Subject: Frames for our 7-inch racing quadcopters

Hello,

We run Street League drone races, own the aircraft and repair them ourselves. We need a bare racing quadcopter frame, about 100 a year. It should be a middle-priced product: we will pay for fewer repairs, but not for show. It lands hard, often in wet grass.

The class minimum is 1,280 g ready to fly. Our equipment weighs 600 g, battery included. Please come out close to the minimum, and never above 1,400 g. The bare frame must fit a case space of 290 x 290 x 65 mm.

Each rotor lifts up to 18 N. We use 178 mm propellers and want at least 20 mm between neighbouring discs, with none over the battery or camera. No arm may resonate at hover, about 9,000 rpm; a motor with its propeller weighs 60 g. A crash knock is 500 N, about 40 g, level at a motor or straight into the camera's view. Neither may leave the frame bent. One damaged arm must come off at the trackside with hand tools, while the other three stay clamped.

It has to take:
- motors with four M3 screws on 16 to 19 mm circles, and bells up to 34 mm across;
- flight and speed controllers up to 40 mm square, on 30.5 or 20 mm M3 squares, in a stack up to 18 mm high;
- a video transmitter on a 20 mm M3 square;
- a battery up to 110 x 40 mm, quick to change;
- a 14 mm square camera, looking 45 degrees up, because we race about that far nose down;
- an aerial with a head 14 mm across and 12 mm high and an SMA plug, changed without tools.

Regards,
Race operations

---

**A frame that has to be heavy enough**

The class minimum less the equipment leaves 1,280 - 600 = 680 g for the frame. Saving weight below that wins nothing, so the mass should go where crashes do damage. Flight is a light load: 18 N at a motor. The 500 N knock sizes the arms, their roots and the nose.

**Where the rotors go**

One plate cut as a cross would be cheapest, but one bent arm scraps it. Arms that meet at the centre would be about 146 mm long and share their clamp, so freeing one slackens the rest. I choose four separate arms, each clamped near a corner of a slim body.

The main bolts stand at 30.5 x 123 mm. Each rotor is 98 mm from its bolt. A propeller's radius is 89 mm, which leaves 2.9 mm in plan to the 6.1 mm ear of the mount round that bolt. At this length, a 20 mm gap fore and aft needs arms at least 22.5 degrees from the cross axis; I use 24. The rotors then stand 209.6 mm apart across and 202.7 mm along, with gaps of 31.6 and 24.7 mm.

**Deep, narrow arms**

An arm's beam is two layers, each 8 x 8 mm. A flat 16 x 8 mm beam would be as stiff vertically as two layers that slide on each other, and four times stiffer sideways, but it would block twice as much of the propeller's air. The narrow beam is strong enough:

- Sideways, 500 N x 74.5 mm / 171 mm³ = 218 MPa. Aluminium 7075-T6 yields at about 460 MPa.
- Under thrust, 18 x 74.5 / 171 = 8 MPa.
- Stiffness is 3 x 71,700 x 683 / 74.5³ = 355 N/mm. With about 78 g of motor, propeller and arm end, the first mode is √(355,000 / 0.078) / 2π = 340 Hz. Hover is 150 Hz.

Carbon laminate would spring back from harder crashes, and would be lighter. The lightness has no value here, and our mill cuts aluminium but not laminate. The price is that a knock above about 1,060 N leaves an arm bent.

Two layers alone would give a bay 16 mm high, too low for the 18 mm stack. A 5 mm packing under each root makes it 21 mm. All three pieces are flat profiles, so 400 of each a year can be milled from plate without tooling. Outline and holes come from one zero, and internal corners suit the cutter. Two 3 mm spring pins line up the layers.

The upper layer carries all four motor slots. Its two prongs reach 25 mm from the rotor axis, so once the propeller has broken, a flat wall meets them before a 34 mm bell. The lower layer stops under the two inner motor screws, which tie the layers together at the tip.

**Plates that carry the mass and the threads**

Aluminium plates of this size would weigh about a third as much, and we would then bolt on ballast. Stainless steel 304, 4.76 mm thick, puts that mass round the electronics and stands wet grass. The plates are laser-cut, then milled and tapped. Ears with the roots' own outline cover each root.

Full thickness everywhere would be too heavy. Two recesses 2 mm deep under each plate take out about 105 g in all, but leave full thickness at the roots and at a rib for the standoffs. Because they are underneath, the boards and the battery both get flat faces. The board threads keep 2.76 mm of steel.

**Holding an arm, and letting it go**

Each root has an M5 bolt and, 18.5 mm further out, an M4 screw. Both come from below and screw into the top plate, so no plastic lies in the clamp. At 4 N m and 2 N m they pull 4 / (0.2 x 0.005) = 4 kN and 2 / (0.2 x 0.004) = 2.5 kN.

The 500 N knock asks 500 x 98 / 18.5 = 2.65 kN at the M4 screw. Friction there gives about 0.15 x 2.5 x 2 = 0.75 kN, so the root slips until the screws bear in their holes. If both plates share the load equally, the M4 screw then sees 2,650 / (2 x 8.78) = 151 MPa in shear, which class 10.9 bears. Its bending across the packing isn't in that sum, may govern, and has to be worked out before release. The clearances can let the motor shift by 1 to 2 mm. That leaves the arm out of square, which misses the brief, so before release the roots must be held without play. Pins driven through the root and both plates could do it, but they have to carry 500 N x 0.098 m = 49 N m and still come out with hand tools. Their size, places and fit have to be worked out and tried; the model doesn't have them yet.

**A nose that pushes into steel**

The camera's line of sight meets the deck 5 mm behind the plates' front edge, so a knock along it presses the mount down and back, and doesn't tip it off. A chin reaches down to the bottom plate. It stands 0.2 mm from the plates, while the mount has 0.3 mm of play round its bolts, so at these sizes the plates take the push first. Sintering can vary by more than the 0.1 mm between them, so the mount's bolt holes must be wider. On the ring's flat face, 500 N over about 50 mm² is 10 MPa. At the top plate's edge the camera's pocket leaves only two walls, each about 1.9 mm wide. If they take the whole level push of 354 N, that is 354 / (2 x 1.9 x 4.76) = 20 MPa; PA12 yields at about 45 MPa.

The aerial's cup leans 40 degrees aft, which brings the aerial nearly upright at racing pitch. A spring finger holds its head. It bends 0.7 mm, a strain of 3 x 2.2 x 0.7 / (2 x 12.3²) = 1.5%, which PA12 bears. Both mounts are sintered from PA12 powder: at 100 a year a mould wouldn't pay, and the tilted pockets would need slides.

Flanged lock nuts hold the mounts on the ends of the main bolts. At 0.6 N m over their running torque they press on an ear with 600 N / 85 mm² = 7 MPa. A mount can be changed without slackening an arm.

**Boards, leads and battery**

The controllers take the rear of the bay and the video transmitter the front, with two standoffs between. Motor leads run along the arms and in through the open sides; the owner tapes them down. The camera's lead runs down a groove in the chin and enters through the 18 mm gap between the front roots. The aerial's plug passes through the cup's floor and a notch in the top plate.

The battery lies between the mounts, where 110.8 mm is free. Its strap goes round the top plate. Button heads on the plate's two screws would stand 1.65 mm above the deck, and a hard landing could press them into a cell and start a fire. These two are therefore countersunk M3 screws, flush with the deck.

**Assembly and trackside repair**

1. Screw the standoffs to the bottom plate, add the top plate, and leave its two screws half a turn slack.
2. Pin each arm together, slide it in and fit its bolt and screw, with thread lock.
3. Tighten the top plate's two countersunk screws to 0.6 N m, then fit the mounts and nuts.

To change an arm, take off one nut, one bolt and one screw, and slide it out.

**Check against the brief**

- Ready-to-fly mass: the pieces add up to about 680 g, so about 1,280 g with equipment. That is below 1,400 g and at the minimum to within a few grams; weigh it, and add ballast if it falls short.
- Case space: met, 257 x 250 x 58 mm in 290 x 290 x 65 mm.
- Propellers: met, 24.7 mm at the closest pair; no disc covers the battery or camera.
- Thrust: met, 8 MPa in the beam.
- Knock at a motor: not met, because the root slips out of square; the beam stays straight at 218 MPa. The slip at the root and the bending of its screws have to be tested, and the arm may need setting square again. The root must be held without play before release.
- Knock into the camera's view: met by calculation, 20 MPa where the chin meets the top plate. A level blow is worse: I estimate that the mount's ears begin to bend near 450 N, still to be tested. The brief doesn't ask for 500 N in that direction; to bear it, the 4 mm ears would have to be thicker and the main bolts longer.
- Resonance: 340 Hz is clear of the rotor's 150 Hz at hover, but assumes a rigid root, and a two-bladed propeller also pulses at 300 Hz. Rotor speed crosses it near 20,000 rpm. To be tested; if the root's give brings the mode down toward 300 Hz, the beam needs a larger section.
- Motors, boards, battery, camera: their seats and room are met, with 21 mm of height for the 18 mm stack. The battery's strap, which decides how quickly it changes, is left to the owner.
- Aerial: the seat fits; its grip, and undoing the plug by hand in the bay, are to be tested.
- Arm change: removal is met, and the other three keep their bolts. A new arm, 21 mm deep at the root, goes into a 21 mm gap with no nominal clearance, so how easily it slides in is to be tested; if it binds, the packing must be thinner.
- Wet grass: stainless plates, anodised arms and zinc-plated screws; to be tested in use.
- Hard landings: not shown. The frame comes down on the heads of its four ear screws. We need a drop height from the owner to work out the load, and a trial of whether their sockets still take a key.
- Price: not costed.

design.py (build123d, millimetres) builds the pieces and their assembly, and ends with product, the parts list, where each made piece names the folder of its shop programs. Its other words: bodies: what moves as one, the first standing still; joins: how the copies of a body hold; order: each copy with the way it comes from, and how far; show: about six seconds of the product at work; limbs: a latch, tab or flap that bends as part of its piece; carries: the load of its use; yearly: how many are made in a year; spec: the ratings, loads, sizes and flows of such a product; tools: tool points with their payload.

FILE: design.py
"""The bare frame of a 7-inch Street League racing quadcopter. The nose points to -y."""

import math

from build123d import *


# Fasteners
M5, M5_PITCH, M5_CLEAR = 5, 0.8, 5.2
M4, M4_PITCH, M4_CLEAR = 4, 0.7, 4.2
M3, M3_PITCH, M3_CLEAR = 3, 0.5, 3.2
M2_CLEAR = 2.4
M5_HEAD = (9.5, 2.75, 0.4, 4.8, 3)  # ISO 7380: across, high, rim, flat crown, key
M4_HEAD = (7.6, 2.2, 0.3, 3.8, 2.5)  # the ear screws are M4, to engage a whole diameter in the top plate
M3_HEAD = (5.7, 1.65, 0.25, 2.8, 2)
M3_SUNK = (6.72, 6, 1.1, 2)  # ISO 10642: across the sharp cone, across the head, socket depth, key
MAIN_BOLT_L = 40  # ends 1.5 over its nut, so that full thread fills the nylon ring
EAR_SCREW_L, STANDOFF_SCREW_L = 30, 10
NUT_FLANGE_D, NUT_FLANGE_T, NUT_AF = 11.8, 1, 8  # DIN 6926 M5
NUT_HEX_H, NUT_H, NUT_COLLAR_D, NUT_COLLAR_R = 4.6, 6.8, 7.8, 0.8
PIN_D, PIN_WALL, PIN_TAPER, PIN_SLOT = 3, 0.6, 0.6, 0.36  # ISO 8752 spring pins, as fitted in their drilled holes
ROOT_PIN_L, TIP_PIN_L = 20, 12
LEAD_IN = 0.4

# Layout: each arm runs out from its main bolt
BOLT_X, BOLT_Y = 15.25, 61.5
ARM_ANGLE = 24  # from the cross axis
ARM_L = 98  # main bolt to rotor axis
EAR_PITCH = 18.5  # main bolt to ear screw
CORNERS = [(-1, -1), (1, -1), (1, 1), (-1, 1)]

# Arms: two layers on a packing
LAYER_T, PACKING_T = 8, 5
BEAM_W = 8
ROOT_W, ROOT_L, ROOT_R = 12.5, 23.5, 2.5  # the plates' ears have the same outline
SHOULDER_R = 3.5  # a little over the radius of the cutter that finishes the outline
EDGE_BREAK = 0.3  # leads a root in between the plates
ROOT_PIN_X, TIP_PIN_X, TIP_PIN_DEPTH = 9.5, 87, 5  # two pins keep the layers' motor slots in line
MOTOR_PCD = (16, 19)  # four M3 screws of a 22xx to 28xx outrunner
SHAFT_HOLE_D = 7  # clears a 2806.5 motor's shaft end
LOBE_R, LOBE_SLOPE = 4.4, 55
PAD_WAIST, PAD_FILLET = 7.4, 4
PRONG_L, PRONG_TIP_W, PRONG_R = 25, 5, 2.5
LOWER_END_ANGLE, HORN_R = 107, 0.8  # the lower layer's end, under the motor

# Plates
PLATE_T, PLATE_W, PLATE_L = 4.76, 44, 135
FLANK_R, NOSE_R = 6, 20
SPOT_FACE_D, SPOT_FACE_DEPTH = 10, 2.8  # sinks the main bolts' heads flush
RECESS_W, RECESS_END, RECESS_DEPTH, RECESS_R = 38, 50, 2, 6  # under both plates: they keep the aircraft at the class's 1,280 g
RIB_W = 11  # between the recesses, where the standoffs stand
NOTCH_W, NOTCH_L, NOTCH_CORNER_R = 11, 7, 1.5  # lets the aerial's plug past the top plate's tail
EAR_MOUTH_D = 5  # countersink over each ear screw's tip
STACK_Y, STACK_SQUARES = 25.5, (30.5, 20)  # M3 patterns of speed and flight controllers
VIDEO_Y, VIDEO_SQUARE = -33, 20  # M3 pattern of the video transmitter

# Standoffs
BAY_H = PACKING_T + 2 * LAYER_T
STANDOFF_X, STANDOFF_Y, STANDOFF_D = 16, -6.5, 5
STANDOFF_CHAMFER = 0.2
STANDOFF_THREAD_L = 8

# Feet of both printed mounts
FOOT_R, FOOT_EDGE, FOOT_TAIL_R = 6.1, 0.6, 4
SEAT_H, NUT_ROOM_D = 4, 13.2
FOOT_HOLE_D = 5.6
FOOT_BLEND = 1.5  # where a foot meets the head or the cup
NOSE_PLAY = 0.2  # to the plates' ends: less than the bolts have in the feet, so that a knock goes into the steel

# Camera mount, from the middle of the top plate's upper face; depths run back along the line of sight
LENS_Y, LENS_Z, CAMERA_TILT = -82, 19.5, 45
RING_D, RING_EDGE, LENS_D = 16, 0.6, 11.6
CHIN_SLOPE, CHIN_DROP, CHIN_EDGE = 24, 29, 1.2  # the flat front falls away from the line of sight
HEAD_ROWS = [  # depth, height over the line of sight, upper width and corner radius, lower width and corner radius
    (0, 8, 16, 7.8, 16, 7.8),
    (10, 10.6, 19, 4, 19.5, 3),
    (14, 11.2, 20, 4, 19, 2.5),
    (45, 10.5, 20, 4, 13, 2.5),
]
CAMERA_TAIL = (4, 69)  # where the foot runs into the head
MOUNT_BACK_Y = FOOT_R - BOLT_Y  # level with the ears, which leaves the deck free for a battery of 110
CAMERA_POCKET, CAMERA_DEPTH, POCKET_R = 14.4, 7, 0.4  # takes a square-cornered 14 mm nano camera, its lens level with the ring
CAMERA_SCREW_DEPTH = 9.5  # the camera's own M2 screw on each side
GROOVE_W, GROOVE_DEPTH, GROOVE_DROP = 6, 3, 13  # way of the camera's lead

# Aerial mount, from the middle of the top plate's upper face
CUP_Y, CUP_Z, CUP_LEAN = 85, 16, 40
CUP_TOP_D, CUP_BASE_D, CUP_L, CUP_EDGE = 20, 17, 30, 0.6
CUP_BORE, CUP_DEPTH = 14.4, 14  # takes an aerial's head of 14 x 12
PLUG_WAY_D = 10  # passes an SMA plug (IEC 61169-15, 9.2 over its corners)
FINGER_W, FINGER_T, FINGER_GAP = 7, 2.2, 1  # a spring in the cup's aft wall
LIP_H, LIP_DEPTH = 1.1, 1.7  # the finger's lip reaches 0.7 over the head, and presses it down and against the front wall
KEEL_DROP = 4  # the cup's floor, behind the top plate
SADDLE_T = 5
AERIAL_TAIL = (6, 77)  # where the foot runs into the cup
SLIT_TOP, SLIT_FOOT, SLIT_TAPER_L = 2.8, 0.8, 22

# Heights over the floor: the frame stands on the heads of its ear screws
BOTTOM_Z = M4_HEAD[1]
BAY_Z = BOTTOM_Z + PLATE_T
TOP_Z = BAY_Z + BAY_H
DECK_Z = TOP_Z + PLATE_T

UP = (Align.CENTER, Align.CENTER, Align.MIN)
DOWN = (Align.CENTER, Align.CENTER, Align.MAX)


def polar(start, angle, along, across=0):
    """The point that lies along a heading from start, and across it to the left."""
    c, s = math.cos(math.radians(angle)), math.sin(math.radians(angle))
    return (start[0] + along * c - across * s, start[1] + along * s + across * c)


def meet(a, heading_a, b, heading_b):
    """Where the lines through a and b cross."""
    dx, dy = polar((0, 0), heading_b, 1)
    run = ((b[0] - a[0]) * dy - (b[1] - a[1]) * dx) / math.sin(math.radians(heading_b - heading_a))
    return polar(a, heading_a, run)


def rounded_outline(corners):
    """A sketch through (point, radius) corners."""
    with BuildSketch(mode=Mode.PRIVATE) as sketch:
        Polygon(*[point for point, _ in corners], align=None)
        for point, radius in corners:
            if radius:
                fillet(sketch.vertices().sort_by_distance((*point, 0))[0], radius)
    return sketch.sketch


def about_x(half):
    """The corners on the +y side, and then their mirror images."""
    return half + [((x, -y), r) for (x, y), r in reversed(half) if abs(y) > 1e-6]


def about_y(half):
    """The corners on the +x side, and then their mirror images."""
    return half + [((-x, y), r) for (x, y), r in reversed(half)]


def edges_in(piece, plane):
    return piece.edges().filter_by(lambda e: all(abs(plane.to_local_coords(e @ t).Z) < 1e-3 for t in (0, 0.4, 1)))


def four(point):
    return [(sx * point[0], sy * point[1]) for sx, sy in CORNERS]


def square_pattern(y, side):
    return [(x, y + dy) for x, dy in four((side / 2, side / 2))]


BOLT = (BOLT_X, BOLT_Y)
MAIN_HOLES = four(BOLT)
EAR_HOLES = four(polar(BOLT, ARM_ANGLE, EAR_PITCH))
ROTOR_AXES = four(polar(BOLT, ARM_ANGLE, ARM_L))
STANDOFF_HOLES = [(-STANDOFF_X, STANDOFF_Y), (STANDOFF_X, STANDOFF_Y)]
RECESSES = [(-RECESS_END, STANDOFF_Y - RIB_W / 2), (STANDOFF_Y + RIB_W / 2, RECESS_END)]
BOARD_HOLES = [p for side in STACK_SQUARES for p in square_pattern(STACK_Y, side)] + square_pattern(VIDEO_Y, VIDEO_SQUARE)

# An arm has its origin at the main bolt and runs along +x
ROOT_PIN, TIP_PIN = (ROOT_PIN_X, 0), (TIP_PIN_X, 0)
ROOT_HOLES = [(M5_CLEAR, (0, 0)), (M4_CLEAR, (EAR_PITCH, 0)), (PIN_D, ROOT_PIN)]
LOWER_HOLES = [*ROOT_HOLES, (PIN_D, TIP_PIN)]
MOTOR = (ARM_L, 0)
INNER_SLOTS, OUTER_SLOTS = (135, 225), (315, 45)
LOBE = polar(MOTOR, INNER_SLOTS[0], MOTOR_PCD[1] / 2)
LOBE_FLANK = polar(LOBE, LOBE_SLOPE, 0, LOBE_R)
NECK = meet(LOBE_FLANK, LOBE_SLOPE, (0, BEAM_W / 2), 0)

# The mouths of camera mount and aerial mount
LENS = Plane((0, LENS_Y, LENS_Z), x_dir=(1, 0, 0), z_dir=(0, *polar((0, 0), 180 - CAMERA_TILT, 1)))
CUP = Plane((0, CUP_Y, CUP_Z), x_dir=(1, 0, 0), z_dir=(0, *polar((0, 0), 90 - CUP_LEAN, 1)))


def plate_outline(notched=False):
    """A slim body with an ear over each arm root."""
    ear_in, ear_out = (polar(BOLT, ARM_ANGLE, ROOT_L, side * ROOT_W / 2) for side in (-1, 1))
    quarter = [
        (meet(ear_in, ARM_ANGLE, (PLATE_W / 2, 0), 90), FLANK_R),
        (ear_in, ROOT_R),
        (ear_out, ROOT_R),
        (meet(ear_out, ARM_ANGLE, (0, PLATE_L / 2), 0), NOSE_R),
    ]
    with BuildSketch(mode=Mode.PRIVATE) as sketch:
        add(rounded_outline(about_x(about_y(quarter))))
        if notched:
            with Locations((0, PLATE_L / 2)):
                SlotOverall(2 * NOTCH_L, NOTCH_W, rotation=90, mode=Mode.SUBTRACT)
            fillet(sketch.vertices().sort_by_distance((0, PLATE_L / 2, 0))[:4].group_by(Axis.Y)[-1], NOTCH_CORNER_R)
    return sketch.sketch


def recesses():
    with BuildSketch(mode=Mode.PRIVATE) as sketch:
        for front, back in RECESSES:
            with Locations((0, (front + back) / 2)):
                RectangleRounded(RECESS_W, back - front, RECESS_R)
    return sketch.sketch


def lead_ins(piece, d, side):
    """The mouths of the holes of that size, on the side (-1 under, 1 upper) from which their screws enter."""
    circles = piece.edges().filter_by(GeomType.CIRCLE).filter_by(lambda e: e.is_closed and abs(e.radius - d / 2) < 1e-3)
    return circles.group_by(Axis.Z)[-1 if side > 0 else 0]


def make_top_plate():
    """Main bolts and ear screws are screwed into it, so that the roots are clamped in metal alone."""
    with BuildPart() as plate:
        extrude(plate_outline(notched=True), amount=PLATE_T)
        extrude(recesses(), amount=RECESS_DEPTH, mode=Mode.SUBTRACT)
        with Locations(*MAIN_HOLES):
            Hole(M5 / 2)  # tapped
        with Locations(*[(*p, PLATE_T) for p in EAR_HOLES]):
            CounterSinkHole(M4 / 2, EAR_MOUTH_D / 2, counter_sink_angle=90)  # tapped
        with Locations(*[(*p, PLATE_T) for p in STANDOFF_HOLES]):
            CounterSinkHole(M3_CLEAR / 2, M3_SUNK[0] / 2, counter_sink_angle=90)  # no head may stand up under the battery
    return plate.part


def make_bottom_plate():
    with BuildPart() as plate:
        extrude(plate_outline(), amount=PLATE_T)
        extrude(recesses(), amount=RECESS_DEPTH, mode=Mode.SUBTRACT)
        with Locations(*MAIN_HOLES):
            Hole(M5_CLEAR / 2)
            Cylinder(SPOT_FACE_D / 2, SPOT_FACE_DEPTH, align=UP, mode=Mode.SUBTRACT)
        with Locations(*EAR_HOLES):
            Hole(M4_CLEAR / 2)
        with Locations(*STANDOFF_HOLES):
            Hole(M3_CLEAR / 2)
        with Locations(*BOARD_HOLES):
            Hole(M3 / 2)  # tapped
        chamfer([edge for d in (M5_CLEAR, M4_CLEAR, M3_CLEAR) for edge in lead_ins(plate, d, -1)], LEAD_IN)
    return plate.part


def layer_holes(holes, thickness):
    """The ways of screws and pins through a layer, with a lead-in at each end."""
    with BuildPart(mode=Mode.PRIVATE) as ways:
        for d, place in holes:
            with Locations(place):
                Cylinder(d / 2, thickness, align=UP)
                Cone(d / 2 + LEAD_IN, d / 2, LEAD_IN, align=UP)
            with Locations((*place, thickness)):
                Cone(d / 2, d / 2 + LEAD_IN, LEAD_IN, align=DOWN)
    return ways.part


def root_outline():
    """Square at the ear's end, round about the main bolt."""
    half = [((ROOT_L, ROOT_W / 2), ROOT_R), ((0, ROOT_W / 2), 0)]
    with BuildSketch(mode=Mode.PRIVATE) as sketch:
        add(rounded_outline(about_x(half)))
        Circle(ROOT_W / 2)
    return sketch.sketch


def arm_outline(tip):
    """Root, beam and the given corners of the motor end."""
    with BuildSketch(mode=Mode.PRIVATE) as sketch:
        add(root_outline())
        add(rounded_outline(about_x(tip + [(NECK, PAD_FILLET), ((EAR_PITCH, BEAM_W / 2), 0)])))
        shoulders = sketch.vertices().filter_by(lambda v: abs(abs(v.Y) - BEAM_W / 2) < 1e-3 and v.X < ROOT_L)
        fillet(shoulders, SHOULDER_R)
    return sketch.sketch


def motor_slots(angles):
    with BuildSketch(mode=Mode.PRIVATE) as sketch:
        for angle in angles:
            with Locations(polar(MOTOR, angle, sum(MOTOR_PCD) / 4)):
                SlotCenterToCenter((MOTOR_PCD[1] - MOTOR_PCD[0]) / 2, M3_CLEAR, rotation=angle)
    return sketch.sketch


def make_upper_arm():
    """Carries the motor; two prongs take a crash before the bell does."""
    waist = polar(MOTOR, 90, PAD_WAIST)
    to_lobe = math.degrees(math.atan2(LOBE[1] - waist[1], LOBE[0] - waist[0]) - math.asin(LOBE_R / math.dist(LOBE, waist)))
    tip = [
        (polar(MOTOR, 0, PAD_WAIST), PAD_FILLET),
        *[(polar(MOTOR, OUTER_SLOTS[1], PRONG_L, side * PRONG_TIP_W / 2), PRONG_R) for side in (-1, 1)],
        (waist, PAD_FILLET),
        (meet(waist, to_lobe, LOBE_FLANK, LOBE_SLOPE), LOBE_R),
    ]
    with BuildPart() as arm:
        extrude(arm_outline(tip), amount=LAYER_T)
        chamfer(arm.edges().group_by(Axis.Z)[-1], EDGE_BREAK)
        extrude(motor_slots(INNER_SLOTS + OUTER_SLOTS), amount=LAYER_T, mode=Mode.SUBTRACT)
        with Locations(MOTOR):
            Hole(SHAFT_HOLE_D / 2)
        add(layer_holes(ROOT_HOLES, LAYER_T), mode=Mode.SUBTRACT)
        with Locations(Location(TIP_PIN, (180, 0, 0))):
            CounterSinkHole(PIN_D / 2, PIN_D / 2 + LEAD_IN, TIP_PIN_DEPTH, counter_sink_angle=90)
    return arm.part


def make_lower_arm():
    """Doubles the beam, and ends under the motor's two inner screws."""
    end = polar(LOBE, LOWER_END_ANGLE, 0, -LOBE_R)
    tip = [(meet(end, LOWER_END_ANGLE, MOTOR, 0), 0), (meet(end, LOWER_END_ANGLE, LOBE_FLANK, LOBE_SLOPE), LOBE_R)]
    with BuildPart() as arm:
        with BuildSketch() as plan:
            add(arm_outline(tip))
            with Locations(MOTOR):
                Circle(SHAFT_HOLE_D / 2, mode=Mode.SUBTRACT)  # leaves the way to the motor's shaft open
            fillet(plan.vertices().group_by(Axis.X)[-1], HORN_R)
        extrude(amount=LAYER_T)
        extrude(motor_slots(INNER_SLOTS), amount=LAYER_T, mode=Mode.SUBTRACT)
        add(layer_holes(LOWER_HOLES, LAYER_T), mode=Mode.SUBTRACT)
    return arm.part


def make_root_packing():
    with BuildPart() as packing:
        extrude(root_outline(), amount=PACKING_T)
        chamfer(packing.edges().filter_by(Plane.XY), EDGE_BREAK)
        add(layer_holes(ROOT_HOLES, PACKING_T), mode=Mode.SUBTRACT)
    return packing.part


def make_standoff():
    """Tapped M3 from both ends. Its knurl is rolled on the lathe and not drawn"""
    with BuildPart() as standoff:
        Cylinder(STANDOFF_D / 2, BAY_H, align=UP)
        chamfer(standoff.edges().filter_by(GeomType.CIRCLE), STANDOFF_CHAMFER)
        Hole((M3 - M3_PITCH) / 2)
        with Locations((0, 0, 0), (0, 0, BAY_H - STANDOFF_THREAD_L)):
            Cylinder(M3 / 2, STANDOFF_THREAD_L, align=UP, mode=Mode.SUBTRACT)
    return standoff.part


def mount_foot(tail, way, thickness):
    """An ear round each main bolt of one end (way: -1 nose, 1 tail), drawn out toward that end."""
    to_ear = math.degrees(math.atan2(BOLT_Y - tail[1], BOLT_X - tail[0]) + math.asin(FOOT_R / math.dist(BOLT, tail)))
    half = [(meet(tail, to_ear, (0, BOLT_Y - FOOT_R), 0), FOOT_R), (tail, FOOT_TAIL_R)]
    with BuildPart(mode=Mode.PRIVATE) as foot:
        extrude(rounded_outline([((way * x, way * y), r) for (x, y), r in about_y(half)]), amount=thickness)
        fillet(foot.edges().group_by(Axis.Z)[-1], FOOT_EDGE)
    return foot.part


def nut_seats(way):
    """What a mount's foot leaves free for its two bolts, the nuts and their socket."""
    with BuildPart(mode=Mode.PRIVATE) as room:
        with Locations((-BOLT_X, way * BOLT_Y), (BOLT_X, way * BOLT_Y)):
            Cylinder(FOOT_HOLE_D / 2, SEAT_H, align=UP)
            Cone(FOOT_HOLE_D / 2 + LEAD_IN, FOOT_HOLE_D / 2, LEAD_IN, align=UP)
            with Locations((0, 0, SEAT_H)):
                Cylinder(NUT_ROOM_D / 2, BAY_H, align=UP)
    return room.part


def plate_room(way):
    """What a mount leaves free under the deck, for the ends of the plates."""
    with BuildPart(mode=Mode.PRIVATE) as room:
        with Locations((0, way * ((PLATE_L - PLATE_W) / 2 + NOSE_PLAY), 0)):
            Box(PLATE_W, PLATE_W, PLATE_W, align=DOWN)
    return room.part


def head_section(depth, up, top_w, top_r, low_w, low_r):
    """The camera mount across its line of sight."""
    down = RING_D / 2 + depth * math.tan(math.radians(CHIN_SLOPE))
    return LENS.offset(-depth) * rounded_outline(about_y([((low_w / 2, -down), low_r), ((top_w / 2, up), top_r)]))


def make_camera_mount():
    """A head round the tilted camera, and a chin that a knock presses onto the noses of both plates."""
    with BuildPart() as mount:
        loft([head_section(*row) for row in HEAD_ROWS], ruled=True)
        fillet(edges_in(mount, LENS), RING_EDGE)
        add(mount_foot(CAMERA_TAIL, -1, SEAT_H))
        fillet(mount.edges(Select.NEW).filter_by_position(Axis.Z, FOOT_EDGE, BAY_H), FOOT_BLEND)
        split(bisect_by=Plane.XY.offset(-CHIN_DROP), keep=Keep.TOP)
        split(bisect_by=Plane.XZ.offset(-MOUNT_BACK_Y), keep=Keep.TOP)
        add(plate_room(-1), mode=Mode.SUBTRACT)
        fillet(edges_in(mount, Plane.XY.offset(-CHIN_DROP)).sort_by(Axis.Y)[:-1], CHIN_EDGE)
        add(nut_seats(-1), mode=Mode.SUBTRACT)
        with Locations(LENS):
            Cylinder(LENS_D / 2, CAMERA_DEPTH, align=DOWN, mode=Mode.SUBTRACT)
            Cone(LENS_D / 2, LENS_D / 2 + LEAD_IN, LEAD_IN, align=DOWN, mode=Mode.SUBTRACT)
        with BuildSketch(LENS.offset(-CAMERA_DEPTH)):  # the camera goes in from below, before the mount is fitted
            RectangleRounded(CAMERA_POCKET, CAMERA_POCKET, POCKET_R)
        extrude(amount=-HEAD_ROWS[-1][0], mode=Mode.SUBTRACT)
        with Locations(LENS.offset(-CAMERA_SCREW_DEPTH)):
            Cylinder(M2_CLEAR / 2, PLATE_W, rotation=(0, 90, 0), mode=Mode.SUBTRACT)
        with Locations((0, -PLATE_L / 2, 0)):
            Box(GROOVE_W, 2 * GROOVE_DEPTH, GROOVE_DROP, align=DOWN, mode=Mode.SUBTRACT)
    return mount.part


def make_aerial_mount():
    """A slit cup that leans aft. Plug and lead go down through its floor into the bay, and the aerial's head snaps under a finger's lip."""
    slit = [((SLIT_FOOT / 2, -2 * CUP_L), 0), ((SLIT_FOOT / 2, -SLIT_TAPER_L), 0), ((SLIT_TOP / 2, 0), 0)]
    face, back, root = CUP_BORE / 2, CUP_BORE / 2 + FINGER_T, -CUP_DEPTH - FINGER_T
    finger = [(face, root), (back, root), (back, 0), (face, 0), (face - LIP_H, -LIP_DEPTH), (face, -LIP_DEPTH - LIP_H)]
    with BuildPart() as mount:
        with Locations(CUP):
            Cone(CUP_BASE_D / 2, CUP_TOP_D / 2, CUP_L, align=DOWN)
        add(mount_foot(AERIAL_TAIL, 1, SADDLE_T))
        fillet(mount.edges(Select.NEW).filter_by_position(Axis.Z, FOOT_EDGE, BAY_H), FOOT_BLEND)
        with Locations(CUP):
            Cylinder(CUP_BORE / 2, CUP_DEPTH, align=DOWN, mode=Mode.SUBTRACT)
            Cylinder(PLUG_WAY_D / 2, CUP_L, align=DOWN, mode=Mode.SUBTRACT)
        fillet(edges_in(mount, CUP), CUP_EDGE)
        split(bisect_by=Plane.XY.offset(-KEEL_DROP), keep=Keep.TOP)
        add(plate_room(1), mode=Mode.SUBTRACT)
        add(nut_seats(1), mode=Mode.SUBTRACT)
        with BuildSketch(Plane(CUP.origin, x_dir=CUP.x_dir, z_dir=-CUP.y_dir)):
            add(rounded_outline(about_y(slit)))
        extrude(amount=CUP_L, mode=Mode.SUBTRACT)
        with Locations(CUP):
            Box(FINGER_W + 2 * FINGER_GAP, CUP_TOP_D, CUP_DEPTH, align=(Align.CENTER, Align.MIN, Align.MAX), mode=Mode.SUBTRACT)
        with BuildSketch(Plane(CUP.origin, x_dir=CUP.y_dir, z_dir=CUP.x_dir)):
            Polygon(*finger, align=None)
        extrude(amount=FINGER_W / 2, both=True)
    return mount.part


def button_screw(d, length, head):
    """ISO 7380"""
    across, high, rim, crown, key = head
    point = 0.12 * d
    with BuildPart() as screw:
        with BuildSketch(Plane.XZ):
            with BuildLine():
                Polyline((crown / 2, high), (0, high), (0, -length), (d / 2 - point, -length), (d / 2, point - length), (d / 2, 0), (across / 2, 0), (across / 2, rim))
                RadiusArc((across / 2, rim), (crown / 2, high), -0.6 * across)
            make_face()
        revolve(axis=Axis.Z)
        with BuildSketch(Plane.XY.offset(high)):
            RegularPolygon(key / 2, 6, major_radius=False)
        extrude(amount=-0.7 * high, mode=Mode.SUBTRACT)
    return screw.part


def make_main_bolt():
    return button_screw(M5, MAIN_BOLT_L, M5_HEAD)


def make_ear_screw():
    return button_screw(M4, EAR_SCREW_L, M4_HEAD)


def make_standoff_screw():
    return button_screw(M3, STANDOFF_SCREW_L, M3_HEAD)


def make_deck_screw():
    """ISO 10642: its length includes the head."""
    cone, across, socket, key = M3_SUNK
    end, point = -STANDOFF_SCREW_L, 0.12 * M3
    with BuildPart() as screw:
        with BuildSketch(Plane.XZ):
            Polygon((0, 0), (0, end), (M3 / 2 - point, end), (M3 / 2, end + point), (M3 / 2, (M3 - cone) / 2), (across / 2, (across - cone) / 2), (across / 2, 0), align=None)
        revolve(axis=Axis.Z)
        with BuildSketch():
            RegularPolygon(key / 2, 6, major_radius=False)
        extrude(amount=-socket, mode=Mode.SUBTRACT)
    return screw.part


def spring_pin(length):
    """ISO 8752"""
    with BuildPart() as pin:
        Cylinder(PIN_D / 2, length, align=UP)
        chamfer(pin.edges().filter_by(GeomType.CIRCLE), PIN_TAPER, PIN_WALL / 2)
        Hole(PIN_D / 2 - PIN_WALL)
        Box(PIN_D, PIN_SLOT, length, align=(Align.MIN, Align.CENTER, Align.MIN), mode=Mode.SUBTRACT)
    return pin.part


def make_root_pin():
    return spring_pin(ROOT_PIN_L)


def make_tip_pin():
    return spring_pin(TIP_PIN_L)


def make_lock_nut():
    """DIN 6926: a flange nut with a nylon ring under its rolled collar."""
    with BuildPart() as nut:
        with BuildSketch():
            RegularPolygon(NUT_AF / 2, 6, major_radius=False)
        extrude(amount=NUT_HEX_H)
        Cone(NUT_COLLAR_D / 2 + 2 * NUT_HEX_H, NUT_COLLAR_D / 2, NUT_HEX_H, align=UP, mode=Mode.INTERSECT)
        Cylinder(NUT_COLLAR_D / 2, NUT_H, align=UP)
        fillet(nut.edges().group_by(Axis.Z)[-1], NUT_COLLAR_R)
        Cylinder(NUT_FLANGE_D / 2, NUT_FLANGE_T, align=UP)
        with Locations((0, 0, NUT_FLANGE_T)):
            Cone(NUT_FLANGE_D / 2, NUT_COLLAR_D / 2, NUT_FLANGE_T, align=UP)
        with Locations((0, 0, NUT_H)):
            CounterBoreHole(M5 / 2, M5 / 2 + LEAD_IN, LEAD_IN)
    return nut.part


def outward(corner):
    dx, dy = polar((0, 0), ARM_ANGLE, 1)
    return [corner[0] * dx, corner[1] * dy, 0]


def on_arm(corner, z, along=0):
    dx, dy, _ = outward(corner)
    return Location((corner[0] * BOLT_X + along * dx, corner[1] * BOLT_Y + along * dy, z), (0, 0, math.degrees(math.atan2(dy, dx))))


def from_below(point, z):
    return Location((*point, z), (180, 0, 0))


if __name__ == "__main__":
    upper_arm, lower_arm, packing = make_upper_arm(), make_lower_arm(), make_root_packing()
    standoff, nut, root_pin, tip_pin = make_standoff(), make_lock_nut(), make_root_pin(), make_tip_pin()
    main_bolt, ear_screw, standoff_screw, deck_screw = make_main_bolt(), make_ear_screw(), make_standoff_screw(), make_deck_screw()
    assembly = Compound(children=[
        Location((0, 0, BOTTOM_Z)) * make_bottom_plate(),  # Bottom plate-1
        Location((0, 0, TOP_Z)) * make_top_plate(),  # Top plate-1
        *[on_arm(c, BAY_Z) * packing for c in CORNERS],  # Root packing
        *[on_arm(c, BAY_Z + PACKING_T) * lower_arm for c in CORNERS],  # Lower arm
        *[on_arm(c, TOP_Z - LAYER_T) * upper_arm for c in CORNERS],  # Upper arm
        *[on_arm(c, BAY_Z + (BAY_H - ROOT_PIN_L) / 2, ROOT_PIN_X) * root_pin for c in CORNERS],  # Root pin
        *[on_arm(c, BAY_Z + PACKING_T, TIP_PIN_X) * tip_pin for c in CORNERS],  # Tip pin
        *[Location((*p, BAY_Z)) * standoff for p in STANDOFF_HOLES],  # Standoff
        Location((0, 0, DECK_Z)) * make_camera_mount(),  # Camera mount-1
        Location((0, 0, DECK_Z)) * make_aerial_mount(),  # Aerial mount-1
        *[from_below(p, BOTTOM_Z + SPOT_FACE_DEPTH) * main_bolt for p in MAIN_HOLES],  # Main bolt
        *[Location((*p, DECK_Z + SEAT_H)) * nut for p in MAIN_HOLES],  # Lock nut
        *[from_below(p, BOTTOM_Z) * ear_screw for p in EAR_HOLES],  # Ear screw
        *[from_below(p, BOTTOM_Z) * standoff_screw for p in STANDOFF_HOLES],  # Standoff screw
        *[Location((*p, DECK_Z)) * deck_screw for p in STANDOFF_HOLES],  # Deck screw
    ])


def copies(name, numbers=(1, 2, 3, 4)):
    return [f"{name}-{n}" for n in numbers]


def tapped(points, d, pitch, end, start=0):
    return [{"male": False, "d": d, "pitch": pitch, "from": [*p, start], "to": [*p, end]} for p in points]


def arm_steps(n, corner):
    """An arm is pinned together on the press, slid in between the plates, and held there until both its screws are in."""
    return [
        {"group": f"arm {n}", "steps": [
            {"put": [f"Root packing-{n}"]},
            {"put": [f"Lower arm-{n}"], "from": ABOVE, "travel": 15},  # one pair of jaws lines up the flanks of both
            {"put": [f"Root pin-{n}", f"Tip pin-{n}"], "from": BELOW, "travel": 25},
            {"put": [f"Upper arm-{n}"], "from": ABOVE, "travel": 15},
        ]},
        {"put": [f"@arm {n}"], "from": outward(corner), "travel": 45},
        {"put": [f"Main bolt-{n}", f"Ear screw-{n}"], "from": BELOW, "travel": 45},
    ]


FRAME_G = 680
EQUIPMENT_G = 600  # motors, propellers, boards and battery, which the owner fits
THRUST = 18  # newtons, each rotor
KNOCK = 500  # newtons, on an arm's tip or on the nose: 40 g of the flying mass, an estimate
FINGER_SWING = 4  # degrees, while an aerial's head passes the lip
_, FINGER_Y, FINGER_Z = CUP.from_local_coords((0, CUP_BORE / 2 + FINGER_T / 2, FINGER_T * 2 / 3 - CUP_DEPTH))  # where the finger stands free of the cup
ABOVE, BELOW = [0, 0, 1], [0, 0, -1]
BLACK_STEEL = "blackened steel"  # screws and nuts are bought black zinc plated, for wet grass
ARM_STOCK = "aluminium 7075-T6"
ARM_FINISH = "#303134 anodised aluminium"
NYLON = "PA12"
PIN = {"material": "stainless spring steel 301", "finish": "stainless steel", "flexible": True}  # its slot closes as it goes in
PINNED = {"Root pin": ("Root packing", "Lower arm", "Upper arm"), "Tip pin": ("Lower arm", "Upper arm")}

product = {
    "name": "Racing quadcopter frame",
    "yearly": 100,
    "pieces": {
        "Bottom plate": {"folder": "bottom_plate", "material": "stainless steel 304", "finish": "stainless steel", "threads": tapped(BOARD_HOLES, M3, M3_PITCH, PLATE_T, RECESS_DEPTH)},
        "Top plate": {"folder": "top_plate", "material": "stainless steel 304", "finish": "stainless steel", "threads": tapped(MAIN_HOLES, M5, M5_PITCH, PLATE_T) + tapped(EAR_HOLES, M4, M4_PITCH, PLATE_T - (EAR_MOUTH_D - M4) / 2)},
        "Upper arm": {"folder": "upper_arm", "material": ARM_STOCK, "finish": ARM_FINISH},
        "Lower arm": {"folder": "lower_arm", "material": ARM_STOCK, "finish": ARM_FINISH},
        "Root packing": {"folder": "root_packing", "material": ARM_STOCK, "finish": ARM_FINISH},
        "Standoff": {"folder": "standoff", "material": "aluminium 6061-T6", "finish": "#1c3f9e anodised aluminium"},
        "Camera mount": {"folder": "camera_mount", "material": NYLON, "finish": "#069468 plastic"},
        "Aerial mount": {"folder": "aerial_mount", "material": NYLON, "finish": "#069468 plastic"},
        "Main bolt": {"bought": f"ISO7380 M5x{MAIN_BOLT_L}", "finish": BLACK_STEEL},
        "Ear screw": {"bought": f"ISO7380 M4x{EAR_SCREW_L}", "finish": BLACK_STEEL},
        "Standoff screw": {"bought": f"ISO7380 M3x{STANDOFF_SCREW_L}", "finish": BLACK_STEEL},
        "Deck screw": {"bought": f"ISO10642 M3x{STANDOFF_SCREW_L}", "finish": BLACK_STEEL},
        "Root pin": {"bought": f"slotted spring pin ISO 8752 {PIN_D} x {ROOT_PIN_L}, stainless", "grams": 0.7, **PIN},
        "Tip pin": {"bought": f"slotted spring pin ISO 8752 {PIN_D} x {TIP_PIN_L}, stainless", "grams": 0.4, **PIN},
        "Lock nut": {"bought": "flanged nylon-insert lock nut M5, DIN 6926, class 8", "material": "steel, class 8", "finish": BLACK_STEEL, "grams": 2.3, "threads": tapped([(0, 0)], M5, M5_PITCH, NUT_H)},  # the last 2 mm of its thread are the nylon ring
    },
    # The bare frame is one body: it has no joint, drive, board or cable, only their seats. Nothing moves but the finger that holds the aerial.
    "bodies": {"frame": ["Bottom plate-1"]},
    "joins": [[f"{pin}-{n}", f"{layer}-{n}", "press"] for n in (1, 2, 3, 4) for pin, layers in PINNED.items() for layer in layers],
    "limbs": [{"name": "aerial finger", "of": "Aerial mount-1", "at": [0, FINGER_Y, DECK_Z + FINGER_Z], "axis": [-1, 0, 0], "range": [0, FINGER_SWING],
               "box": [[-(FINGER_W + FINGER_GAP) / 2, FINGER_Y, FINGER_Z - FINGER_T], [(FINGER_W + FINGER_GAP) / 2, FINGER_Y + CUP_DEPTH, CUP_Z]]}],
    "show": [{"move": {"aerial finger": FINGER_SWING}, "seconds": 3}, {"move": {"aerial finger": 0}, "seconds": 3}],
    "order": [
        {"put": ["Bottom plate-1"]},
        {"put": copies("Standoff", (1, 2)), "from": ABOVE, "travel": 15},
        {"put": copies("Standoff screw", (1, 2)), "from": BELOW, "travel": 15},
        {"put": ["Top plate-1"], "from": ABOVE, "travel": 30},
        {"put": copies("Deck screw", (1, 2)), "from": ABOVE, "travel": 20},  # half a turn slack until the arms are in, which gives the roots 0.25 of play
        *[step for n, corner in enumerate(CORNERS, 1) for step in arm_steps(n, corner)],
        {"put": ["Camera mount-1", "Aerial mount-1"], "from": ABOVE, "travel": 45},
        {"put": copies("Lock nut"), "from": ABOVE, "travel": 35},  # they hold only the mounts: 0.6 N m over their running torque puts 7 MPa on an ear
    ],
    "tools": [{"on": "Top plate-1", "at": [0, 0, DECK_Z], "payload_kg": EQUIPMENT_G / 1000}],
    "carries": [{"on": ["Top plate-1"], "newtons": 4 * THRUST}],  # all four rotors' thrust, of which the battery on the deck takes only a share
    "spec": {
        "grams": FRAME_G,
        "use": "vehicle, outdoor",
        "mates": [["Upper arm-1", f"PCD {MOTOR_PCD[1]}"], *[["Bottom plate-1", f"holes {side}"] for side in STACK_SQUARES]],
        "loads": [
            *[{"on": arm, "newtons": THRUST, "way": ABOVE, "at": [*axis, TOP_Z]} for arm, axis in zip(copies("Upper arm"), ROTOR_AXES)],
            {"on": "Upper arm-1", "newtons": KNOCK, "way": [0, 1, 0], "at": [*ROTOR_AXES[0], TOP_Z - LAYER_T / 2]},
            {"on": "Camera mount-1", "newtons": KNOCK, "way": list(-LENS.z_dir), "at": [0, LENS_Y, DECK_Z + LENS_Z]},
        ],
    },
}
